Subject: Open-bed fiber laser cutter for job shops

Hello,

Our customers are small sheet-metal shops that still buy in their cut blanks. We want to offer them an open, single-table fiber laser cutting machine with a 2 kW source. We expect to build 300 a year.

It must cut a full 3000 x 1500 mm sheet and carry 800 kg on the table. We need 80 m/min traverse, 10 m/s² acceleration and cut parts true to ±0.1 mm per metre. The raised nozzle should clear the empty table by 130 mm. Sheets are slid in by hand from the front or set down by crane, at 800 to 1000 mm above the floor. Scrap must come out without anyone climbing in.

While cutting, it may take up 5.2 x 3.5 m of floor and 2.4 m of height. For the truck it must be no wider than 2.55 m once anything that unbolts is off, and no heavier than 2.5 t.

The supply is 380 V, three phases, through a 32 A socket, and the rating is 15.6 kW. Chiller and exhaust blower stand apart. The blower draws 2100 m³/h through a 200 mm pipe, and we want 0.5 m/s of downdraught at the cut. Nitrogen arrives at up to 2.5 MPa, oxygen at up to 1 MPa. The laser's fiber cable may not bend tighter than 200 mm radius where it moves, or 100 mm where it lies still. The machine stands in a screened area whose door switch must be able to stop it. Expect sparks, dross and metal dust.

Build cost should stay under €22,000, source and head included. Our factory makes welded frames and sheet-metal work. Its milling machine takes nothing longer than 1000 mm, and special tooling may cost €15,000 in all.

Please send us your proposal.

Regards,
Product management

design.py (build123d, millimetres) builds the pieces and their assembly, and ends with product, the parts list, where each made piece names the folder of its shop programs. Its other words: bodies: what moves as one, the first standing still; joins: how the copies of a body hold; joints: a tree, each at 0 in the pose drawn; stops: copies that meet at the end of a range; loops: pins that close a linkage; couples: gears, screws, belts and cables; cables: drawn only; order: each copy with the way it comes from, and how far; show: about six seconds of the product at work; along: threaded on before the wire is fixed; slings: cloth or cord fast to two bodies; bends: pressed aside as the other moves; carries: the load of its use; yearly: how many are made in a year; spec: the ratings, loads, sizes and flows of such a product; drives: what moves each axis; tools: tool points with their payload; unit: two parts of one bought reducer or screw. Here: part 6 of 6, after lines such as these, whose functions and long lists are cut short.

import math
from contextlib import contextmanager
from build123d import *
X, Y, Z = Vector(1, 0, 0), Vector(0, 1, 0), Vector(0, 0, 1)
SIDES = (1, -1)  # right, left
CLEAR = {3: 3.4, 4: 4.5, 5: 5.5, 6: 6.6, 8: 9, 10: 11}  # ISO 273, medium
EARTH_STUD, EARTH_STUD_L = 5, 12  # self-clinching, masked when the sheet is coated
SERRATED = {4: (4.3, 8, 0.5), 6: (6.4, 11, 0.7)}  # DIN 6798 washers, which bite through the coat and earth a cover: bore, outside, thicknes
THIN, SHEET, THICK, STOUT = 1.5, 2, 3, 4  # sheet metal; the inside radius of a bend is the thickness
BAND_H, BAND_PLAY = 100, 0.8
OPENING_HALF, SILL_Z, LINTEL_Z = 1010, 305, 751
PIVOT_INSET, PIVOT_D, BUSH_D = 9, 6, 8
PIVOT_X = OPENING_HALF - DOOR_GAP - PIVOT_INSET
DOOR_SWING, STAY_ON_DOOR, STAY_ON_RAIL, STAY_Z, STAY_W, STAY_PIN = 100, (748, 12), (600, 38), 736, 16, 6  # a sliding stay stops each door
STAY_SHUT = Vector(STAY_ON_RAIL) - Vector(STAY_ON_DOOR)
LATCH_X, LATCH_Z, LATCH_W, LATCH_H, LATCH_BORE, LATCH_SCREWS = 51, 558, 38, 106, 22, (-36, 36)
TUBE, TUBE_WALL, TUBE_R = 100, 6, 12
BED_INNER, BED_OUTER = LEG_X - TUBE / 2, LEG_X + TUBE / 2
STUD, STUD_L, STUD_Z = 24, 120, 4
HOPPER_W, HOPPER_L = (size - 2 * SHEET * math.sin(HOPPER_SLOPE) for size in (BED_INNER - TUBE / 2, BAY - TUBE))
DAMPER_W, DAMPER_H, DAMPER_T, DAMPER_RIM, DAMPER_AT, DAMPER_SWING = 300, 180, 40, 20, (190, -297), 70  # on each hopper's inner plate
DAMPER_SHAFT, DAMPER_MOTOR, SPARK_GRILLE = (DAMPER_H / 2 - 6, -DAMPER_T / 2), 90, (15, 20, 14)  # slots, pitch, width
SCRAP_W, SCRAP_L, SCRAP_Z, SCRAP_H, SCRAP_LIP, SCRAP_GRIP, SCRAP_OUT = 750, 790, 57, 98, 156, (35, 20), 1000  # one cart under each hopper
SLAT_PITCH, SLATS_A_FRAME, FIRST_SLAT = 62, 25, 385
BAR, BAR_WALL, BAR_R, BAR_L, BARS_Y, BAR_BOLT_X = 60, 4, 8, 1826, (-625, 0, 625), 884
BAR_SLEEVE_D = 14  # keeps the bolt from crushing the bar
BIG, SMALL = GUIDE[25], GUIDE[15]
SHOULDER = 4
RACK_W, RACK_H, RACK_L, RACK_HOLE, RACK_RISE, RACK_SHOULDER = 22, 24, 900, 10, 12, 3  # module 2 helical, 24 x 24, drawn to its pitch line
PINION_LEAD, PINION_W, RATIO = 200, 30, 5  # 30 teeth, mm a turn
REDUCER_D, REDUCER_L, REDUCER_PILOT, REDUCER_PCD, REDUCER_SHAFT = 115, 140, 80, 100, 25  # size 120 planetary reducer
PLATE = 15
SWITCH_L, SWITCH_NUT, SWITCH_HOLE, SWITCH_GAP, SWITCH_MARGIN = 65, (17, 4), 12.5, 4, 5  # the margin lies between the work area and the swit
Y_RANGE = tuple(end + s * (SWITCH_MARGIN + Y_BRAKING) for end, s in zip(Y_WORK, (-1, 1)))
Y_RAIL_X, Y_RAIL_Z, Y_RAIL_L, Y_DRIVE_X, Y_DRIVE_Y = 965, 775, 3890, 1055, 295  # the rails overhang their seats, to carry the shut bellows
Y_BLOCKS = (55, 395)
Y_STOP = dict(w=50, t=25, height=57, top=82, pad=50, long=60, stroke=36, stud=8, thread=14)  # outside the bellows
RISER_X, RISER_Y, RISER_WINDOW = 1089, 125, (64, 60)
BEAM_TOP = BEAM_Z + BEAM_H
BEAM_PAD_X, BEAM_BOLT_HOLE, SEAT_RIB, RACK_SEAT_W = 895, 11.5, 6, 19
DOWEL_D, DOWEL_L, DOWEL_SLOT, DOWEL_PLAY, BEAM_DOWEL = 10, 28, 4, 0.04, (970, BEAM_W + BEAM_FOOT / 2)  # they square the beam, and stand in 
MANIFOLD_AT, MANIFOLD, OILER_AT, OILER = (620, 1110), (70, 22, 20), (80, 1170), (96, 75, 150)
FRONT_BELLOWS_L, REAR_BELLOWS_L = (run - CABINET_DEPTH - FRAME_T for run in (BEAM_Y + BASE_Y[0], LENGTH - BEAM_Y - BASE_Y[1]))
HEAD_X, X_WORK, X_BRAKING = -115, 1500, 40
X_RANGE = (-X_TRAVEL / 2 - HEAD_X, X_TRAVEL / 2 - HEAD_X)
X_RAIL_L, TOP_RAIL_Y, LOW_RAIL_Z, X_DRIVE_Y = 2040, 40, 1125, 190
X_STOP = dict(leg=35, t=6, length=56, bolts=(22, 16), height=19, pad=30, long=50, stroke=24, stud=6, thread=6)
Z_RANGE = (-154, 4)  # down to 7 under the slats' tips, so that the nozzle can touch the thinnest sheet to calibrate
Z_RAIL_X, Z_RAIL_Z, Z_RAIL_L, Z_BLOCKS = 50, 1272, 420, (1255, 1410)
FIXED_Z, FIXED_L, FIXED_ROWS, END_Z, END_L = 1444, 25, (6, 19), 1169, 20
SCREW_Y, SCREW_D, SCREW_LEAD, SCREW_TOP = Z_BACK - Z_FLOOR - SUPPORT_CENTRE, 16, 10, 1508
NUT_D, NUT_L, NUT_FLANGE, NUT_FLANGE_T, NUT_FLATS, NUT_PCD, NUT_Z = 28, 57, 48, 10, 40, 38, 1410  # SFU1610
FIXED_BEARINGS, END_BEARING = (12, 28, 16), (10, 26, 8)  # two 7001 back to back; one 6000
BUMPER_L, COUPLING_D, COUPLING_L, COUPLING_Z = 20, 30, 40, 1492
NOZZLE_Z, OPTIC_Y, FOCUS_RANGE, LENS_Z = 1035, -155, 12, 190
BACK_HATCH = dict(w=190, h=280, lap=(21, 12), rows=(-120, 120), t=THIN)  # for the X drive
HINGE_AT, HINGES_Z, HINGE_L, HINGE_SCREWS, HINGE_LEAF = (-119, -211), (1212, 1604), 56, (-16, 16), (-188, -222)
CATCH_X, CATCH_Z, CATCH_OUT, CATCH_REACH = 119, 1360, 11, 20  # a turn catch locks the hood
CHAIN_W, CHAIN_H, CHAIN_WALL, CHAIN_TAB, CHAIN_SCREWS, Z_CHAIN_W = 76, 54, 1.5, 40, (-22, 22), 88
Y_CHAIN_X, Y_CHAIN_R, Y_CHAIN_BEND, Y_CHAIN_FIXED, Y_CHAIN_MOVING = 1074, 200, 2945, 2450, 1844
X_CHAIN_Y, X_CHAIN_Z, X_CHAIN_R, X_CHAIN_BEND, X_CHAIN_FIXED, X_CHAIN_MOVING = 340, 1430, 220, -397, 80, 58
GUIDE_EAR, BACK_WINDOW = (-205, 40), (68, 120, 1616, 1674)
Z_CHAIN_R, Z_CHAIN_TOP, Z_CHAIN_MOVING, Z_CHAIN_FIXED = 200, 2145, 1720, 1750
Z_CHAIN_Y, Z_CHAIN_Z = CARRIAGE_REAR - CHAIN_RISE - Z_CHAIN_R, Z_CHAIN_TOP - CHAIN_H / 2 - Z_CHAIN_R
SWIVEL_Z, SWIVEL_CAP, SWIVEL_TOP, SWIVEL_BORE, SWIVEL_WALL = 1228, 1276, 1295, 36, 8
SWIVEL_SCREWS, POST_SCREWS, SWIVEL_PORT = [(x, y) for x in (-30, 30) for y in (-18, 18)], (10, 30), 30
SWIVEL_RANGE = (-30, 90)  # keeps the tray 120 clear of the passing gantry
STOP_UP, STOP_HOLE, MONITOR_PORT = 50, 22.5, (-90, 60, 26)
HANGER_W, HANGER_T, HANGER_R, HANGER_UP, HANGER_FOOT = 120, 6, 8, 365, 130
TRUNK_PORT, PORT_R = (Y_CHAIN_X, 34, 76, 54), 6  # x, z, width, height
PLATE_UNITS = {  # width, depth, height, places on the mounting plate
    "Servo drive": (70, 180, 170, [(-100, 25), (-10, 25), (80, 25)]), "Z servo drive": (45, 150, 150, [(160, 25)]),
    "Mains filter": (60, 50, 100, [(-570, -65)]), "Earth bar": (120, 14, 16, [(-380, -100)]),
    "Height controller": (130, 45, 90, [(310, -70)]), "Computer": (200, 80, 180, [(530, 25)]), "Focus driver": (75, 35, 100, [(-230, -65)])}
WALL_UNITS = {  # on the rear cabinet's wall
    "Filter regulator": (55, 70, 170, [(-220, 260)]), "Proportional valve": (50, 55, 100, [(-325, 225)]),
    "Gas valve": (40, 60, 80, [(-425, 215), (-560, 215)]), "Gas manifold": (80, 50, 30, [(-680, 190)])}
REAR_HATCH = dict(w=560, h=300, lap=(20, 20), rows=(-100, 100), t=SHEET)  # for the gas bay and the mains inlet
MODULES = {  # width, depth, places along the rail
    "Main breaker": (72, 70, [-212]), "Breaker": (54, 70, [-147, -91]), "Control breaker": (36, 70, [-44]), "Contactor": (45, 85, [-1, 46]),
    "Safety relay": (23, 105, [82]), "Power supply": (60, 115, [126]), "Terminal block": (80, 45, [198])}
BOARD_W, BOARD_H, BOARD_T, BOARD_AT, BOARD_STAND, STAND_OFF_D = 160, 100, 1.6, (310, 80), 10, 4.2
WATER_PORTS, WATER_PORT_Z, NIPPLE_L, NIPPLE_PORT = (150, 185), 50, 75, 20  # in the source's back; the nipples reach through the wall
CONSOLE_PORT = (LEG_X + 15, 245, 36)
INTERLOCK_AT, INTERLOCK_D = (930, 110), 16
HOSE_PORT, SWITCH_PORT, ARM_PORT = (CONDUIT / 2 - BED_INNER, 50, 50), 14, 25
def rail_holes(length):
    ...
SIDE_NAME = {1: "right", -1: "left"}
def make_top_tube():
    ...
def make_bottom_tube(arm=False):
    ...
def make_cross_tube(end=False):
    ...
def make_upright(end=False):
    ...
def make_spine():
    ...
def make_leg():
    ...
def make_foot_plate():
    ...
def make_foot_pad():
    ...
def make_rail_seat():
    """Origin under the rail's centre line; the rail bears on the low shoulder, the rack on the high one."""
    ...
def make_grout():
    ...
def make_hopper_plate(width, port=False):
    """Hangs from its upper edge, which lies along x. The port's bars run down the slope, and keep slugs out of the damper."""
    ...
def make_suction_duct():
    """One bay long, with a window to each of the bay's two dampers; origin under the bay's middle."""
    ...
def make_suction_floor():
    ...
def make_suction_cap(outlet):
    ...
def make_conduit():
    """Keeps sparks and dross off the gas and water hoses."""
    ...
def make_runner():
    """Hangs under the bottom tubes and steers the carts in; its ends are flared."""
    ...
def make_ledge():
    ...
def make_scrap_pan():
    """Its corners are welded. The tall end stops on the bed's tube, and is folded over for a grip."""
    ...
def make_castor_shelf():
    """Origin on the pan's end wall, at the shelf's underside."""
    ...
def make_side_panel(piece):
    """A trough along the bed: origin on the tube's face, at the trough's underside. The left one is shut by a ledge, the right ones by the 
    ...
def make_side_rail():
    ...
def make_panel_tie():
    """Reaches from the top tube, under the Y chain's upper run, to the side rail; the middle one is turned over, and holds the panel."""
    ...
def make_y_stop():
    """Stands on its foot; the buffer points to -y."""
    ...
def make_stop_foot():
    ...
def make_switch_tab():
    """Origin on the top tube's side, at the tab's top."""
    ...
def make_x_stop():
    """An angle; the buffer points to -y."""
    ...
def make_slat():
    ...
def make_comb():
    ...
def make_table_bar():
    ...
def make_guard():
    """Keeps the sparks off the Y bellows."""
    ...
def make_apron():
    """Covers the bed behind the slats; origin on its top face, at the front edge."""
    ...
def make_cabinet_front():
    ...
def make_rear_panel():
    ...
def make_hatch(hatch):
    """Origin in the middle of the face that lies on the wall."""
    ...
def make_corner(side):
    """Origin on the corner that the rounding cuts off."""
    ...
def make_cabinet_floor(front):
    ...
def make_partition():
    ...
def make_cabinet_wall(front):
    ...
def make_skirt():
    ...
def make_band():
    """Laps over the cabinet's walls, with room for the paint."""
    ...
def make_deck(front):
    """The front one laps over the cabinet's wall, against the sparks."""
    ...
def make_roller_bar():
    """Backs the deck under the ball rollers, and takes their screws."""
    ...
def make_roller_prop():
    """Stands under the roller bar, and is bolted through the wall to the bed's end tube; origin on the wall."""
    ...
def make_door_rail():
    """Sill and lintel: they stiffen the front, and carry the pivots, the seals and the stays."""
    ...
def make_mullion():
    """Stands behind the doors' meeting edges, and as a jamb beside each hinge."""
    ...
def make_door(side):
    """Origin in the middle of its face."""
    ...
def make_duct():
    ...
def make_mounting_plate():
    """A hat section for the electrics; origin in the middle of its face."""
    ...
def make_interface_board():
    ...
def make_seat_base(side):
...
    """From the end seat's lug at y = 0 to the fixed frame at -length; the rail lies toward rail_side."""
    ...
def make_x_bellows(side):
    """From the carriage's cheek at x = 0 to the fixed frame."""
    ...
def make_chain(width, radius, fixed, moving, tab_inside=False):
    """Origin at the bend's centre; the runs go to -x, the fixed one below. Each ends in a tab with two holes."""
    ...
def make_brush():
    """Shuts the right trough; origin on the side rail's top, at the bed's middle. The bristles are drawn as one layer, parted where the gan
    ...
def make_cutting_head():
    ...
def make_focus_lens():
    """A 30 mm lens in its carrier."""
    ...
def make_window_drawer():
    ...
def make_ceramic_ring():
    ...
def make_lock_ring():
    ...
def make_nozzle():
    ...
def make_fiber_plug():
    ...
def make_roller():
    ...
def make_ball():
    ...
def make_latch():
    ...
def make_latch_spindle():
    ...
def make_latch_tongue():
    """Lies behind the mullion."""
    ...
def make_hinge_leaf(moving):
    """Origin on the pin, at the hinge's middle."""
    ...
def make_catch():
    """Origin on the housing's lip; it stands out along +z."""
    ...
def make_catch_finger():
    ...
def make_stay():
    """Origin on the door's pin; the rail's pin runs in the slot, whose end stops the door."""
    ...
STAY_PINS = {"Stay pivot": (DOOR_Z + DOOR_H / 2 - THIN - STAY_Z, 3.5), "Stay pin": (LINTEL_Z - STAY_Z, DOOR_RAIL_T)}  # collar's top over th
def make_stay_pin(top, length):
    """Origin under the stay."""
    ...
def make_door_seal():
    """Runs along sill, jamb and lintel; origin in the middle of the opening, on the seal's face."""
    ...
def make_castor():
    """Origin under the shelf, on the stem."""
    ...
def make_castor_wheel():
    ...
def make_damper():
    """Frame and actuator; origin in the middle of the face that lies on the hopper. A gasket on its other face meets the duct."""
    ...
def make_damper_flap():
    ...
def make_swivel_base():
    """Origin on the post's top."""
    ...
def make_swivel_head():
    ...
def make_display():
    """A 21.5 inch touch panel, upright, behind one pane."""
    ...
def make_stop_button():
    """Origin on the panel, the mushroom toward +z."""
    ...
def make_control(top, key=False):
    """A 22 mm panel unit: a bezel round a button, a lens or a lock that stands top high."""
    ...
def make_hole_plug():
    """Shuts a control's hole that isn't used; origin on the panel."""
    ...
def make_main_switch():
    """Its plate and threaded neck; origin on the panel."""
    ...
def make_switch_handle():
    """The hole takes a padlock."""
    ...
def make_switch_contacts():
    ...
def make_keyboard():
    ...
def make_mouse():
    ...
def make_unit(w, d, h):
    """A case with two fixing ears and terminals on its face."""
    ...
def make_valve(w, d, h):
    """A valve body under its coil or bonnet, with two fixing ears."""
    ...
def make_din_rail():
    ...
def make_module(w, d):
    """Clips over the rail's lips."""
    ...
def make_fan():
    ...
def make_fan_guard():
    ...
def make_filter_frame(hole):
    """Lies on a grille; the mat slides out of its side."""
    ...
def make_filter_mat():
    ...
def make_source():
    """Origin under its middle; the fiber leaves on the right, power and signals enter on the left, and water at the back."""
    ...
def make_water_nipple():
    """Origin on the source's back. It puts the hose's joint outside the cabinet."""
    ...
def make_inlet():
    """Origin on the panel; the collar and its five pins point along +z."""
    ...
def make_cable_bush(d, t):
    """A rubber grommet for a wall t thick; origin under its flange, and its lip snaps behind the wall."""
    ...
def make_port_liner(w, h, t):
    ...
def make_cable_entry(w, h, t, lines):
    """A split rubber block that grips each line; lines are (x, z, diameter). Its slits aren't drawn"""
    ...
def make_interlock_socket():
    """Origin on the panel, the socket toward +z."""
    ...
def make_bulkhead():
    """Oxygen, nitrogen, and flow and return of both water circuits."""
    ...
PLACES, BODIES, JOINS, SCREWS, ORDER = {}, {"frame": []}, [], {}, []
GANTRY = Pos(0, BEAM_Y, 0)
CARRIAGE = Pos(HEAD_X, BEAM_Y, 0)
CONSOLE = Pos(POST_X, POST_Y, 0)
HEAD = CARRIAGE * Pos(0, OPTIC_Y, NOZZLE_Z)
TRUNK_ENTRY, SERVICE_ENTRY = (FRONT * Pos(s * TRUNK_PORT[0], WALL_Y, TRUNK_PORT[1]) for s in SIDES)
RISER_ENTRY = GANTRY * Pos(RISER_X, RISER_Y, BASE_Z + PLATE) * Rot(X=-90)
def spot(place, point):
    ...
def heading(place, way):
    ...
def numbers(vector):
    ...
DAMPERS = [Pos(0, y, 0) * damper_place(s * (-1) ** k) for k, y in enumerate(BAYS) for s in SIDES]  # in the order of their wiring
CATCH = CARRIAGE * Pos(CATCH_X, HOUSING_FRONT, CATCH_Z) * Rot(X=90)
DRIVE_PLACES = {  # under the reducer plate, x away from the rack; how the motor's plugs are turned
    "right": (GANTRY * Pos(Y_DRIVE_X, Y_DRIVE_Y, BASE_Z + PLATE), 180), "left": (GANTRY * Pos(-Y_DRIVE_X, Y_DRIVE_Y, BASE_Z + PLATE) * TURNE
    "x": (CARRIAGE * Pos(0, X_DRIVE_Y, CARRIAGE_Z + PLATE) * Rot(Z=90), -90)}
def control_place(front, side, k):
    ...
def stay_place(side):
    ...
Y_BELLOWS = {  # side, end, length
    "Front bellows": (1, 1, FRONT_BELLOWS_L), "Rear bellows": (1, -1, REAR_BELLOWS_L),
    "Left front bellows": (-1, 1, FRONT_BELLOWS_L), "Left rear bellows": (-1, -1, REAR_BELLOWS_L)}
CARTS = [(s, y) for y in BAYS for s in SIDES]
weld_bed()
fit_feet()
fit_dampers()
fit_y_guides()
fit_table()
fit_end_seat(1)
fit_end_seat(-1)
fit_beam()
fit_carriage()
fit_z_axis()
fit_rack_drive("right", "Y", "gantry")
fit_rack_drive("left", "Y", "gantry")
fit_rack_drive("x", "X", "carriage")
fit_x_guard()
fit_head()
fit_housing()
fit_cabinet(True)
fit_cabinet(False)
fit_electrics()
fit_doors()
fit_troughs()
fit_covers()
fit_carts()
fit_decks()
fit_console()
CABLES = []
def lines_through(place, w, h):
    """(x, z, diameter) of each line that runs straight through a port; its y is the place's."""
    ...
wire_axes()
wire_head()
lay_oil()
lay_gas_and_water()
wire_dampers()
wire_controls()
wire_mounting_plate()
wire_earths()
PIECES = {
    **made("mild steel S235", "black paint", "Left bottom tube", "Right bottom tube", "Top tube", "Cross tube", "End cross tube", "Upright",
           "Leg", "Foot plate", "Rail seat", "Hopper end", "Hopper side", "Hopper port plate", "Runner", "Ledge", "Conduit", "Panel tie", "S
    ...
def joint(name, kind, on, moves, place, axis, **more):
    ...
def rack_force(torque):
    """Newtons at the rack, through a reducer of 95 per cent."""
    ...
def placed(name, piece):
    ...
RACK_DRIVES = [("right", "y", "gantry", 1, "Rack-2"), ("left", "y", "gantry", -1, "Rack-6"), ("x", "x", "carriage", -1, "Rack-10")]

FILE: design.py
Z_FORCE = round(1.27 * 0.9 * 2000 * math.pi / SCREW_LEAD)
TRAVERSE = round(2000 / RATIO * PINION_LEAD / 60)  # mm a second at 2000 rpm: 80 m a minute

if __name__ == "__main__":
    assembly = Compound(children=[
        *placed("Left bottom tube", make_bottom_tube()),  # Left bottom tube
        *placed("Right bottom tube", make_bottom_tube(arm=True)),  # Right bottom tube
        *placed("Top tube", make_top_tube()),  # Top tube
        *placed("Cross tube", make_cross_tube()),  # Cross tube
        *placed("End cross tube", make_cross_tube(end=True)),  # End cross tube
        *placed("Upright", make_upright()),  # Upright
        *placed("End upright", make_upright(end=True)),  # End upright
        *placed("Spine", make_spine()),  # Spine
        *placed("Leg", make_leg()),  # Leg
        *placed("Foot plate", make_foot_plate()),  # Foot plate
        *placed("Foot pad", make_foot_pad()),  # Foot pad
        *placed("Rail seat", make_rail_seat()),  # Rail seat
        *placed("Hopper end", make_hopper_plate(HOPPER_W)),  # Hopper end
        *placed("Hopper side", make_hopper_plate(HOPPER_L)),  # Hopper side
        *placed("Hopper port plate", make_hopper_plate(HOPPER_L, port=True)),  # Hopper port plate
        *placed("Suction duct", make_suction_duct()),  # Suction duct
        *placed("Suction floor", make_suction_floor()),  # Suction floor
        *placed("Suction cap", make_suction_cap(False)),  # Suction cap
        *placed("Suction outlet", make_suction_cap(True)),  # Suction outlet
        *placed("Conduit", make_conduit()),  # Conduit
        *placed("Runner", make_runner()),  # Runner
        *placed("Ledge", make_ledge()),  # Ledge
        *placed("Scrap pan", make_scrap_pan()),  # Scrap pan
        *placed("Castor shelf", make_castor_shelf()),  # Castor shelf
        *placed("Left side panel", make_side_panel("Left side panel")),  # Left side panel
        *placed("Right side panel", make_side_panel("Right side panel")),  # Right side panel
        *placed("Arm side panel", make_side_panel("Arm side panel")),  # Arm side panel
        *placed("Chain side panel", make_side_panel("Chain side panel")),  # Chain side panel
        *placed("Side rail", make_side_rail()),  # Side rail
        *placed("Panel tie", make_panel_tie()),  # Panel tie
        *placed("Switch tab", make_switch_tab()),  # Switch tab
        *placed("Stop foot", make_stop_foot()),  # Stop foot
        *placed("Y stop", make_y_stop()),  # Y stop
        *placed("X stop", make_x_stop()),  # X stop
        *placed("Slat", make_slat()),  # Slat
        *placed("Comb", make_comb()),  # Comb
        *placed("Table bar", make_table_bar()),  # Table bar
        *placed("Guard", make_guard()),  # Guard
        *placed("Apron", make_apron()),  # Apron
        *placed("Cabinet front", make_cabinet_front()),  # Cabinet front
        *placed("Rear panel", make_rear_panel()),  # Rear panel
        *placed("Right corner", make_corner(1)),  # Right corner
        *placed("Left corner", make_corner(-1)),  # Left corner
        *placed("Front floor", make_cabinet_floor(True)),  # Front floor
        *placed("Rear floor", make_cabinet_floor(False)),  # Rear floor
        *placed("Front wall", make_cabinet_wall(True)),  # Front wall
        *placed("Rear wall", make_cabinet_wall(False)),  # Rear wall
        *placed("Partition", make_partition()),  # Partition
        *placed("Skirt", make_skirt()),  # Skirt
        *placed("Band", make_band()),  # Band
        *placed("Front deck", make_deck(True)),  # Front deck
        *placed("Rear deck", make_deck(False)),  # Rear deck
        *placed("Rear hatch", make_hatch(REAR_HATCH)),  # Rear hatch
        *placed("Roller bar", make_roller_bar()),  # Roller bar
        *placed("Roller prop", make_roller_prop()),  # Roller prop
        *placed("Door rail", make_door_rail()),  # Door rail
        *placed("Mullion", make_mullion()),  # Mullion
        *placed("Right door", make_door(1)),  # Right door
        *placed("Left door", make_door(-1)),  # Left door
        *placed("Duct", make_duct()),  # Duct
        *placed("Mounting plate", make_mounting_plate()),  # Mounting plate
        *placed("Interface board", make_interface_board()),  # Interface board
        *placed("Right seat base", make_seat_base(1)),  # Right seat base
        *placed("Left seat base", make_seat_base(-1)),  # Left seat base
        *placed("Seat gusset", make_seat_gusset()),  # Seat gusset
        *placed("Seat rib", make_seat_rib()),  # Seat rib
        *placed("Seat web", make_seat_web()),  # Seat web
        *placed("Joining plate", make_joining_plate()),  # Joining plate
        *placed("End plate", make_end_plate()),  # End plate
        *placed("Striker", make_striker()),  # Striker
        *placed("Riser sleeve", make_riser_sleeve()),  # Riser sleeve
        *placed("Seat top", make_seat_top()),  # Seat top
        *placed("Bellows lug", make_bellows_lug()),  # Bellows lug
        *placed("Pinion guard", make_pinion_guard()),  # Pinion guard
        *placed("Bellows frame", make_bellows_frame()),  # Bellows frame
        *placed("Beam bellows frame", make_beam_bellows_frame()),  # Beam bellows frame
        *placed("Beam", make_beam()),  # Beam
        *placed("Reducer plate", make_reducer_plate()),  # Reducer plate
        *placed("Push block", make_push_block()),  # Push block
        *placed("Right end cover", make_end_cover(1)),  # Right end cover
        *placed("Left end cover", make_end_cover(-1)),  # Left end cover
        *placed("Chain arm", make_chain_arm()),  # Chain arm
        *placed("Chain tray", make_chain_tray()),  # Chain tray
        *placed("Tray bracket", make_tray_bracket()),  # Tray bracket
        *placed("Carriage plate", make_carriage_plate()),  # Carriage plate
        *placed("X pinion guard", make_x_pinion_guard()),  # X pinion guard
        *placed("Right cheek", make_cheek(1)),  # Right cheek
        *placed("Left cheek", make_cheek(-1)),  # Left cheek
        *placed("Z base", make_z_base()),  # Z base
        *placed("Motor plate", make_motor_plate()),  # Motor plate
        *placed("Nut housing", make_nut_housing()),  # Nut housing
        *placed("Z slide", make_z_slide()),  # Z slide
        *placed("Flag", make_flag()),  # Flag
        *placed("Mast", make_mast()),  # Mast
        *placed("Right housing side", make_housing_side(1)),  # Right housing side
        *placed("Left housing side", make_housing_side(-1)),  # Left housing side
        *placed("Housing back", make_housing_back()),  # Housing back
        *placed("Housing roof", make_housing_roof()),  # Housing roof
        *placed("Housing hatch", make_hatch(BACK_HATCH)),  # Housing hatch
        *placed("Chain shelf", make_chain_shelf()),  # Chain shelf
        *placed("Hood", make_hood()),  # Hood
        *placed("Arm flange", make_arm_flange()),  # Arm flange
        *placed("Arm", make_arm()),  # Arm
        *placed("Post", make_post()),  # Post
        *placed("Elbow", make_elbow()),  # Elbow
        *placed("Hanger", make_hanger()),  # Hanger
        *placed("Swivel bracket", make_swivel_bracket()),  # Swivel bracket
        *placed("Keyboard tray", make_keyboard_tray()),  # Keyboard tray
        *placed("Monitor housing", make_monitor_housing()),  # Monitor housing
        *placed("Stud", make_pin(STUD, -STUD_L, 0)),  # Stud
        *placed("Lock nut", make_nut(STUD, 36, 12)),  # Lock nut
        *placed("Pad nut", make_nut(STUD, 36, 21.5)),  # Pad nut
        *placed("Washer", make_ring(8.4, 16, 1.6)),  # Washer
        *placed("Beam washer", make_ring(10.5, 20, 2)),  # Beam washer
        *placed("Band shim", make_ring(CLEAR[4], 12, BAND_PLAY)),  # Band shim
        *placed("Push nut", make_nut(6, 10, 3)),  # Push nut
        *placed("Castor nut", make_nut(10, 16, 8.4)),  # Castor nut
        *placed("Serrated washer M4", make_ring(*SERRATED[4])),  # Serrated washer M4
        *placed("Serrated washer M6", make_ring(*SERRATED[6])),  # Serrated washer M6
        *placed("Grout", make_grout()),  # Grout
        *placed("Rail grout", make_cast_seat(-BIG["w"] / 2, BIG["w"] / 2, SHOULDER, X_RAIL_L, 0, rail_holes(X_RAIL_L))),  # Rail grout
        *placed("Rack grout", make_cast_seat(RACK_SEAT_W, 0, RACK_SHOULDER, 2 * RACK_L, RACK_HOLE, x_rack_holes())),  # Rack grout
        *placed("Foot grout", make_cast_foot()),  # Foot grout
        *placed("Clinch nut M3", make_clinch_nut(3)),  # Clinch nut M3
        *placed("Clinch nut M4", make_clinch_nut(4)),  # Clinch nut M4
        *placed("Earth stud", make_earth_stud()),  # Earth stud
        *placed("Earth nut", make_nut(EARTH_STUD, 8, 4.7)),  # Earth nut
        *placed("Sleeve", make_ring(8.4, BAR_SLEEVE_D, BAR - BAR_WALL)),  # Sleeve
        *placed("Dowel", make_pin(DOWEL_D, 0, DOWEL_L)),  # Dowel
        *placed("Stand-off", make_ring(3, STAND_OFF_D, BOARD_STAND + SHEET)),  # Stand-off
        *placed("Magnet", make_magnet()),  # Magnet
        *placed("Spacer", make_spacer()),  # Spacer
        *placed("Pivot screw", make_pivot_screw()),  # Pivot screw
        *placed("Pivot bush", make_pivot_bush()),  # Pivot bush
        *placed("Y rail", make_rail(BIG, Y_RAIL_L)),  # Y rail
        *placed("X rail", make_rail(BIG, X_RAIL_L)),  # X rail
        *placed("Guide block", make_block(BIG)),  # Guide block
        *placed("Z rail", make_rail(SMALL, Z_RAIL_L)),  # Z rail
        *placed("Z block", make_block(SMALL)),  # Z block
        *placed("Rack", make_rack()),  # Rack
        *placed("Pinion", make_pinion()),  # Pinion
        *placed("Pinion washer", make_ring(8.4, 36, 3)),  # Pinion washer
        *placed("Reducer", make_reducer()),  # Reducer
        *placed("Reducer output", make_reducer_output()),  # Reducer output
        *placed("Reducer input", make_reducer_input()),  # Reducer input
        *placed("Y servo", make_servo("Y")),  # Y servo
        *placed("Y rotor", make_rotor("Y")),  # Y rotor
        *placed("X servo", make_servo("X")),  # X servo
        *placed("X rotor", make_rotor("X")),  # X rotor
        *placed("Z servo", make_servo("Z")),  # Z servo
        *placed("Z rotor", make_rotor("Z")),  # Z rotor
        *placed("Ball screw", make_ball_screw()),  # Ball screw
        *placed("Ball nut", make_ball_nut()),  # Ball nut
        *placed("Fixed support", make_support(FIXED_L, FIXED_ROWS, FIXED_BEARINGS)),  # Fixed support
        *placed("Fixed bearings", make_bearing(FIXED_L, FIXED_BEARINGS, 0, FIXED_L + 4)),  # Fixed bearings
        *placed("End support", make_support(END_L, [END_L / 2], END_BEARING)),  # End support
        *placed("End bearing", make_bearing(END_L, END_BEARING, 5, END_L - 1)),  # End bearing
        *placed("Bearing nut", make_nut(12, 19, 8)),  # Bearing nut
        *placed("Coupling", make_coupling()),  # Coupling
        *placed("Z bumper", make_ring(SCREW_D + 2, 26, BUMPER_L)),  # Z bumper
        *placed("Buffer", make_buffer(Y_STOP)),  # Buffer
        *placed("Beam buffer", make_buffer(X_STOP)),  # Beam buffer
        *placed("Limit switch", make_limit_switch()),  # Limit switch
        *placed("Switch nut", make_nut(12, *SWITCH_NUT)),  # Switch nut
        *placed("Z switch", make_z_switch()),  # Z switch
        *placed("Front bellows", make_y_bellows(FRONT_BELLOWS_L, -1)),  # Front bellows
        *placed("Rear bellows", make_y_bellows(REAR_BELLOWS_L, 1)),  # Rear bellows
        *placed("Left front bellows", make_y_bellows(FRONT_BELLOWS_L, 1)),  # Left front bellows
        *placed("Left rear bellows", make_y_bellows(REAR_BELLOWS_L, -1)),  # Left rear bellows
        *placed("Right beam bellows", make_x_bellows(1)),  # Right beam bellows
        *placed("Left beam bellows", make_x_bellows(-1)),  # Left beam bellows
        *placed("Y chain", make_chain(CHAIN_W, Y_CHAIN_R, Y_CHAIN_BEND - Y_CHAIN_FIXED, Y_CHAIN_BEND - Y_CHAIN_MOVING)),  # Y chain
        *placed("X chain", make_chain(CHAIN_W, X_CHAIN_R, X_CHAIN_FIXED - X_CHAIN_BEND, HEAD_X + X_CHAIN_MOVING - X_CHAIN_BEND)),  # X chain
        *placed("Z chain", make_chain(Z_CHAIN_W, Z_CHAIN_R, Z_CHAIN_Z - Z_CHAIN_FIXED, Z_CHAIN_Z - Z_CHAIN_MOVING, tab_inside=True)),  # Z chain
        *placed("Slot brush", make_brush()),  # Slot brush
        *placed("Cutting head", make_cutting_head()),  # Cutting head
        *placed("Focus lens", make_focus_lens()),  # Focus lens
        *placed("Window drawer", make_window_drawer()),  # Window drawer
        *placed("Ceramic ring", make_ceramic_ring()),  # Ceramic ring
        *placed("Lock ring", make_lock_ring()),  # Lock ring
        *placed("Nozzle", make_nozzle()),  # Nozzle
        *placed("Fiber plug", make_fiber_plug()),  # Fiber plug
        *placed("Ball roller", make_roller()),  # Ball roller
        *placed("Roller ball", make_ball()),  # Roller ball
        *placed("Latch", make_latch()),  # Latch
        *placed("Latch spindle", make_latch_spindle()),  # Latch spindle
        *placed("Latch tongue", make_latch_tongue()),  # Latch tongue
        *placed("Hinge", make_hinge_leaf(False)),  # Hinge
        *placed("Hinge leaf", make_hinge_leaf(True)),  # Hinge leaf
        *placed("Catch", make_catch()),  # Catch
        *placed("Catch finger", make_catch_finger()),  # Catch finger
        *placed("Stay", make_stay()),  # Stay
        *placed("Stay pivot", make_stay_pin(*STAY_PINS["Stay pivot"])),  # Stay pivot
        *placed("Stay pin", make_stay_pin(*STAY_PINS["Stay pin"])),  # Stay pin
        *placed("Door seal", make_door_seal()),  # Door seal
        *placed("Castor", make_castor()),  # Castor
        *placed("Castor wheel", make_castor_wheel()),  # Castor wheel
        *placed("Damper", make_damper()),  # Damper
        *placed("Damper flap", make_damper_flap()),  # Damper flap
        *placed("Swivel", make_swivel_base()),  # Swivel
        *placed("Swivel head", make_swivel_head()),  # Swivel head
        *placed("Display", make_display()),  # Display
        *placed("Stop button", make_stop_button()),  # Stop button
        *placed("Key switch", make_control(12, key=True)),  # Key switch
        *placed("Hole plug", make_hole_plug()),  # Hole plug
        *placed("Emission lamp", make_control(20)),  # Emission lamp
        *placed("Main switch", make_main_switch()),  # Main switch
        *placed("Switch handle", make_switch_handle()),  # Switch handle
        *placed("Switch contacts", make_switch_contacts()),  # Switch contacts
        *placed("Button nut", make_ring(22, 28, 5)),  # Button nut
        *placed("Keyboard", make_keyboard()),  # Keyboard
        *placed("Mouse", make_mouse()),  # Mouse
        *placed("Servo drive", make_unit(*PLATE_UNITS["Servo drive"][:3])),  # Servo drive
        *placed("Z servo drive", make_unit(*PLATE_UNITS["Z servo drive"][:3])),  # Z servo drive
        *placed("Mains filter", make_unit(*PLATE_UNITS["Mains filter"][:3])),  # Mains filter
        *placed("Earth bar", make_unit(*PLATE_UNITS["Earth bar"][:3])),  # Earth bar
        *placed("Height controller", make_unit(*PLATE_UNITS["Height controller"][:3])),  # Height controller
        *placed("Computer", make_unit(*PLATE_UNITS["Computer"][:3])),  # Computer
        *placed("Focus driver", make_unit(*PLATE_UNITS["Focus driver"][:3])),  # Focus driver
        *placed("Filter regulator", make_valve(*WALL_UNITS["Filter regulator"][:3])),  # Filter regulator
        *placed("Gas valve", make_valve(*WALL_UNITS["Gas valve"][:3])),  # Gas valve
        *placed("Proportional valve", make_valve(*WALL_UNITS["Proportional valve"][:3])),  # Proportional valve
        *placed("Oiler", make_valve(*OILER)),  # Oiler
        *placed("Main breaker", make_module(*MODULES["Main breaker"][:2])),  # Main breaker
        *placed("Breaker", make_module(*MODULES["Breaker"][:2])),  # Breaker
        *placed("Control breaker", make_module(*MODULES["Control breaker"][:2])),  # Control breaker
        *placed("Contactor", make_module(*MODULES["Contactor"][:2])),  # Contactor
        *placed("Safety relay", make_module(*MODULES["Safety relay"][:2])),  # Safety relay
        *placed("Power supply", make_module(*MODULES["Power supply"][:2])),  # Power supply
        *placed("Terminal block", make_module(*MODULES["Terminal block"][:2])),  # Terminal block
        *placed("Gas manifold", make_unit(*WALL_UNITS["Gas manifold"][:3])),  # Gas manifold
        *placed("Oil manifold", make_unit(*MANIFOLD)),  # Oil manifold
        *placed("DIN rail", make_din_rail()),  # DIN rail
        *placed("Fan", make_fan()),  # Fan
        *placed("Fan guard", make_fan_guard()),  # Fan guard
        *placed("Inlet filter", make_filter_frame(CLEAR[4])),  # Inlet filter
        *placed("Outlet filter", make_filter_frame(4)),  # Outlet filter
        *placed("Filter mat", make_filter_mat()),  # Filter mat
        *placed("Laser source", make_source()),  # Laser source
        *placed("Water nipple", make_water_nipple()),  # Water nipple
        *placed("Mains inlet", make_inlet()),  # Mains inlet
        *placed("Interlock socket", make_interlock_socket()),  # Interlock socket
        *placed("Socket nut", make_nut(INTERLOCK_D, 19, 3)),  # Socket nut
        *placed("Swivel bush", make_cable_bush(SWIVEL_PORT, HANGER_T)),  # Swivel bush
        *placed("Switch bush", make_cable_bush(SWITCH_PORT, SHEET)),  # Switch bush
        *placed("Hose bush", make_cable_bush(HOSE_PORT[2], SHEET)),  # Hose bush
        *placed("Nipple bush", make_cable_bush(NIPPLE_PORT, SHEET)),  # Nipple bush
        *placed("Floor bush", make_cable_bush(CONSOLE_PORT[2], SHEET)),  # Floor bush
        *placed("Arm bush", make_cable_bush(ARM_PORT, TUBE_WALL)),  # Arm bush
        *placed("Monitor bush", make_cable_bush(MONITOR_PORT[2], THIN)),  # Monitor bush
        *placed("Trunk entry", make_cable_entry(*TRUNK_PORT[2:], SHEET, lines_through(TRUNK_ENTRY, *TRUNK_PORT[2:]))),  # Trunk entry
        *placed("Service entry", make_cable_entry(*TRUNK_PORT[2:], SHEET, lines_through(SERVICE_ENTRY, *TRUNK_PORT[2:]))),  # Service entry
        *placed("Riser entry", make_cable_entry(*RISER_WINDOW, PLATE, lines_through(RISER_ENTRY, *RISER_WINDOW))),  # Riser entry
        *placed("Window liner", make_port_liner(BACK_WINDOW[1] - BACK_WINDOW[0], BACK_WINDOW[3] - BACK_WINDOW[2], THICK)),  # Window liner
        *placed("Bulkhead", make_bulkhead()),  # Bulkhead
        *placed("Button screw M3x6", make_button_screw(3, 6)),  # Button screw M3x6
        *placed("Button screw M3x8", make_button_screw(3, 8)),  # Button screw M3x8
        *placed("Button screw M4x6", make_button_screw(4, 6)),  # Button screw M4x6
        *placed("Button screw M4x8", make_button_screw(4, 8)),  # Button screw M4x8
        *placed("Button screw M4x10", make_button_screw(4, 10)),  # Button screw M4x10
        *placed("Button screw M4x12", make_button_screw(4, 12)),  # Button screw M4x12
        *placed("Button screw M4x16", make_button_screw(4, 16)),  # Button screw M4x16
        *placed("Button screw M5x12", make_button_screw(5, 12)),  # Button screw M5x12
        *placed("Button screw M6x10", make_button_screw(6, 10)),  # Button screw M6x10
        *placed("Button screw M6x16", make_button_screw(6, 16)),  # Button screw M6x16
        *placed("Cap screw M4x10", make_cap_screw(4, 10)),  # Cap screw M4x10
        *placed("Cap screw M4x12", make_cap_screw(4, 12)),  # Cap screw M4x12
        *placed("Cap screw M4x20", make_cap_screw(4, 20)),  # Cap screw M4x20
        *placed("Cap screw M4x60", make_cap_screw(4, 60)),  # Cap screw M4x60
        *placed("Cap screw M5x12", make_cap_screw(5, 12)),  # Cap screw M5x12
        *placed("Cap screw M5x16", make_cap_screw(5, 16)),  # Cap screw M5x16
        *placed("Cap screw M5x20", make_cap_screw(5, 20)),  # Cap screw M5x20
        *placed("Cap screw M6x10", make_cap_screw(6, 10)),  # Cap screw M6x10
        *placed("Cap screw M6x12", make_cap_screw(6, 12)),  # Cap screw M6x12
        *placed("Cap screw M6x16", make_cap_screw(6, 16)),  # Cap screw M6x16
        *placed("Cap screw M6x20", make_cap_screw(6, 20)),  # Cap screw M6x20
        *placed("Cap screw M6x22", make_cap_screw(6, 22)),  # Cap screw M6x22
        *placed("Cap screw M6x25", make_cap_screw(6, 25)),  # Cap screw M6x25
        *placed("Cap screw M6x30", make_cap_screw(6, 30)),  # Cap screw M6x30
        *placed("Cap screw M6x35", make_cap_screw(6, 35)),  # Cap screw M6x35
        *placed("Cap screw M6x40", make_cap_screw(6, 40)),  # Cap screw M6x40
        *placed("Cap screw M6x45", make_cap_screw(6, 45)),  # Cap screw M6x45
        *placed("Cap screw M8x16", make_cap_screw(8, 16)),  # Cap screw M8x16
        *placed("Cap screw M8x20", make_cap_screw(8, 20)),  # Cap screw M8x20
        *placed("Cap screw M8x30", make_cap_screw(8, 30)),  # Cap screw M8x30
        *placed("Cap screw M8x70", make_cap_screw(8, 70)),  # Cap screw M8x70
        *placed("Cap screw M10x35", make_cap_screw(10, 35)),  # Cap screw M10x35
        *placed("Set screw M6x8", make_set_screw(6, 8)),  # Set screw M6x8
        *placed("Set screw M6x16", make_set_screw(6, 16)),  # Set screw M6x16
        *placed("Set screw M6x20", make_set_screw(6, 20)),  # Set screw M6x20
        *placed("Set screw M8x10", make_set_screw(8, 10)),  # Set screw M8x10
    ])

product = {
    "name": "Fiber laser cutting machine",
    "yearly": 300,
    "pieces": PIECES,
    "bodies": BODIES,
    "joins": JOINS,

    "joints": [
        joint("y", "slide", "frame", "gantry", GANTRY * Pos(Y_RAIL_X, Y_BLOCKS[0], Y_RAIL_Z + 11), Y, range=Y_RANGE),
        joint("x", "slide", "gantry", "carriage", CARRIAGE * Pos(0, TOP_RAIL_Y, BEAM_TOP + 11), X, range=X_RANGE),
        joint("z", "slide", "carriage", "slide", CARRIAGE * Pos(0, SCREW_Y, NUT_Z), Z, range=Z_RANGE),
        joint("focus", "slide", "slide", "lens", HEAD * Pos(0, 0, LENS_Z), Z, range=(-FOCUS_RANGE, FOCUS_RANGE)),
        *[joint(f"{name} {part}", "hinge", on, f"{name} {part}", DRIVE_PLACES[name][0] * Pos(0, 0, z), Z) for name, _, on, _, _ in RACK_DRIVES for part, z in (("pinion", PLATE + 20), ("rotor", PLATE + REDUCER_L + 10))],
        joint("z screw", "hinge", "carriage", "z screw", CARRIAGE * Pos(0, SCREW_Y, FIXED_Z + FIXED_L / 2), Z),
        *[joint(f"{SIDE_NAME[s]} door", "hinge", "frame", f"{SIDE_NAME[s]} door", Pos(s * PIVOT_X, PIVOT_INSET, SILL_Z + 2), Z * s, range=(0, DOOR_SWING), after={f"{SIDE_NAME[s]} latch": 90}) for s in SIDES],
        *[joint(f"{SIDE_NAME[s]} stay", "hinge", f"{SIDE_NAME[s]} door", f"{SIDE_NAME[s]} stay", stay_place(s) * Pos(0, 0, THICK / 2), Z) for s in SIDES],
        *[joint(f"{SIDE_NAME[s]} latch", "hinge", f"{SIDE_NAME[s]} door", f"{SIDE_NAME[s]} latch", Pos(s * LATCH_X, 10, LATCH_Z), Y * -s, range=(0, 90), holds_by=[f"Latch-{k + 1}", f"Latch spindle-{k + 1}"]) for k, s in enumerate(SIDES)],
        joint("hood", "hinge", "carriage", "hood", CARRIAGE * Pos(*HINGE_AT, HINGES_Z[0]), -Z, range=(0, 120), after={"catch": 90}, holds_by=["Catch finger-1", "Hood-1"]),
        joint("catch", "hinge", "carriage", "catch", CATCH * Pos(0, 0, CATCH_OUT + 1), Y, range=(0, 90), holds_by=["Catch-1", "Catch finger-1"]),
        joint("main switch", "hinge", "frame", "main switch", control_place(True, -1, 0), X, range=(0, 90), holds_by=["Main switch-1", "Switch handle-1"]),
        *[joint(f"damper {k + 1}", "hinge", "frame", f"damper {k + 1}", at * Pos(-DAMPER_W / 2 - DAMPER_RIM, *DAMPER_SHAFT), heading(at, X), range=(0, DAMPER_SWING)) for k, at in enumerate(DAMPERS)],
        joint("swivel", "hinge", "frame", "console", CONSOLE * Pos(0, 0, SWIVEL_CAP + 4), Z, range=SWIVEL_RANGE, holds_by=["Swivel-1", "Swivel head-1"]),
        *[joint(f"cart {k + 1}", "slide", "frame", f"cart {k + 1}", Pos(s * BED_INNER, y, SCRAP_Z + SCRAP_H), X * s, range=(0, SCRAP_OUT), comes_out=True) for k, (s, y) in enumerate(CARTS)]],
    "loops": [{"between": [f"{SIDE_NAME[s]} stay", "frame"], "type": "slot", "at": numbers(spot(stay_place(s), (STAY_SHUT.length, 0, THICK / 2))), "axis": numbers(Z),
               "along": numbers(heading(stay_place(s), X))} for s in SIDES],
    "stops": [
        {"joint": "y", "at": Y_RANGE[0], "between": ["Striker-1", "Buffer-1"]}, {"joint": "y", "at": Y_RANGE[1], "between": ["Striker-2", "Buffer-2"]},
        {"joint": "x", "at": X_RANGE[0], "between": ["Left cheek-1", "Beam buffer-2"]}, {"joint": "x", "at": X_RANGE[1], "between": ["Right cheek-1", "Beam buffer-1"]},
        {"joint": "z", "at": Z_RANGE[0], "between": ["Ball nut-1", "Z bumper-2"]}, {"joint": "z", "at": Z_RANGE[1], "between": ["Ball nut-1", "Z bumper-1"]},
        *[{"joint": f"{SIDE_NAME[s]} door", "at": DOOR_SWING, "between": [f"Stay-{k + 1}", f"Stay pin-{k + 1}"]} for k, s in enumerate(SIDES)]],
    "couples": [  # each pinion runs along all the racks of its row; the one named is the one it stands on
        *[{"follows": f"{name} pinion", "drive": axis, "ratio": sense * 360 / PINION_LEAD, "between": [f"Pinion-{k + 1}", rack], "unit": True} for k, (name, axis, _, sense, rack) in enumerate(RACK_DRIVES)],
        *[{"follows": f"{name} rotor", "drive": f"{name} pinion", "ratio": RATIO, "between": [f"Reducer input-{k + 1}", f"Reducer output-{k + 1}"], "unit": True} for k, (name, *_) in enumerate(RACK_DRIVES)],
        {"follows": "z screw", "drive": "z", "ratio": -360 / SCREW_LEAD, "between": ["Ball screw-1", "Ball nut-1"], "unit": True}],
    "drives": [
        *[{"joint": "y", "by": [f"Y servo-{k}", f"Y rotor-{k}"], "rated": rack_force(7.2), "peak": rack_force(21.5), "speed": TRAVERSE} for k in (1, 2)],
        {"joint": "x", "by": ["X servo-1", "X rotor-1"], "rated": rack_force(4.8), "peak": rack_force(14.3), "speed": TRAVERSE},
        {"joint": "z", "by": ["Z servo-1", "Z rotor-1"], "rated": Z_FORCE, "peak": 3 * Z_FORCE, "speed": 3000 * SCREW_LEAD // 60, "brake": True},
        *[{"joint": f"damper {k}", "by": [f"Damper-{k}", f"Damper flap-{k}"], "rated": 8, "peak": 8, "speed": 70} for k in range(1, len(DAMPERS) + 1)],
        {"joint": "focus", "by": ["Cutting head-1", "Focus lens-1"], "rated": 30, "peak": 60, "speed": 100}],
    "tools": [{"on": "Nozzle-1", "at": numbers(HEAD.position), "payload_kg": 0}],
    # each cloth bellows and each drag chain is fast to two bodies, and folds or rolls between them; the buffers end the travel before any is taut
    "slings": [*[[f"{piece}-1", "frame", "gantry"] for piece in (*Y_BELLOWS, "Y chain")],
               *[[f"{piece}-1", "gantry", "carriage"] for piece in ("Right beam bellows", "Left beam bellows", "X chain")], ["Z chain-1", "carriage", "slide"]],
    "bends": [["Slot brush-1", piece] for piece in ("Riser sleeve-1", "Chain arm-1")],
    "cables": CABLES,
    "order": ORDER,
    "carries": [{"on": [f"Slat-{k + 1}" for k in range(2 * SLATS_A_FRAME)], "newtons": 7850}],
    "show": [
        {"move": {"y": -600, "x": -250, "damper 1": DAMPER_SWING}, "seconds": 1}, {"move": {"z": -140, "focus": -8}, "seconds": 0.5},
        {"move": {"x": 350}, "seconds": 0.7}, {"move": {"x": 520, "y": -430}, "seconds": 0.35}, {"move": {"y": 700, "damper 1": 0, "damper 4": DAMPER_SWING}, "seconds": 1.1},
        {"move": {"x": -80}, "seconds": 0.7}, {"move": {"x": -250, "y": 530}, "seconds": 0.35}, {"move": {"y": -600, "damper 4": 0, "damper 2": DAMPER_SWING}, "seconds": 1.1},
        {"move": {"z": 0, "focus": 0}, "seconds": 0.5}, {"move": {"y": 0, "x": 0, "damper 2": 0}, "seconds": 1}],
    "spec": {"grams": 2000000, "volts": 380, "watts": 15600, "size": [None, None, Z_CHAIN_TOP]},
}
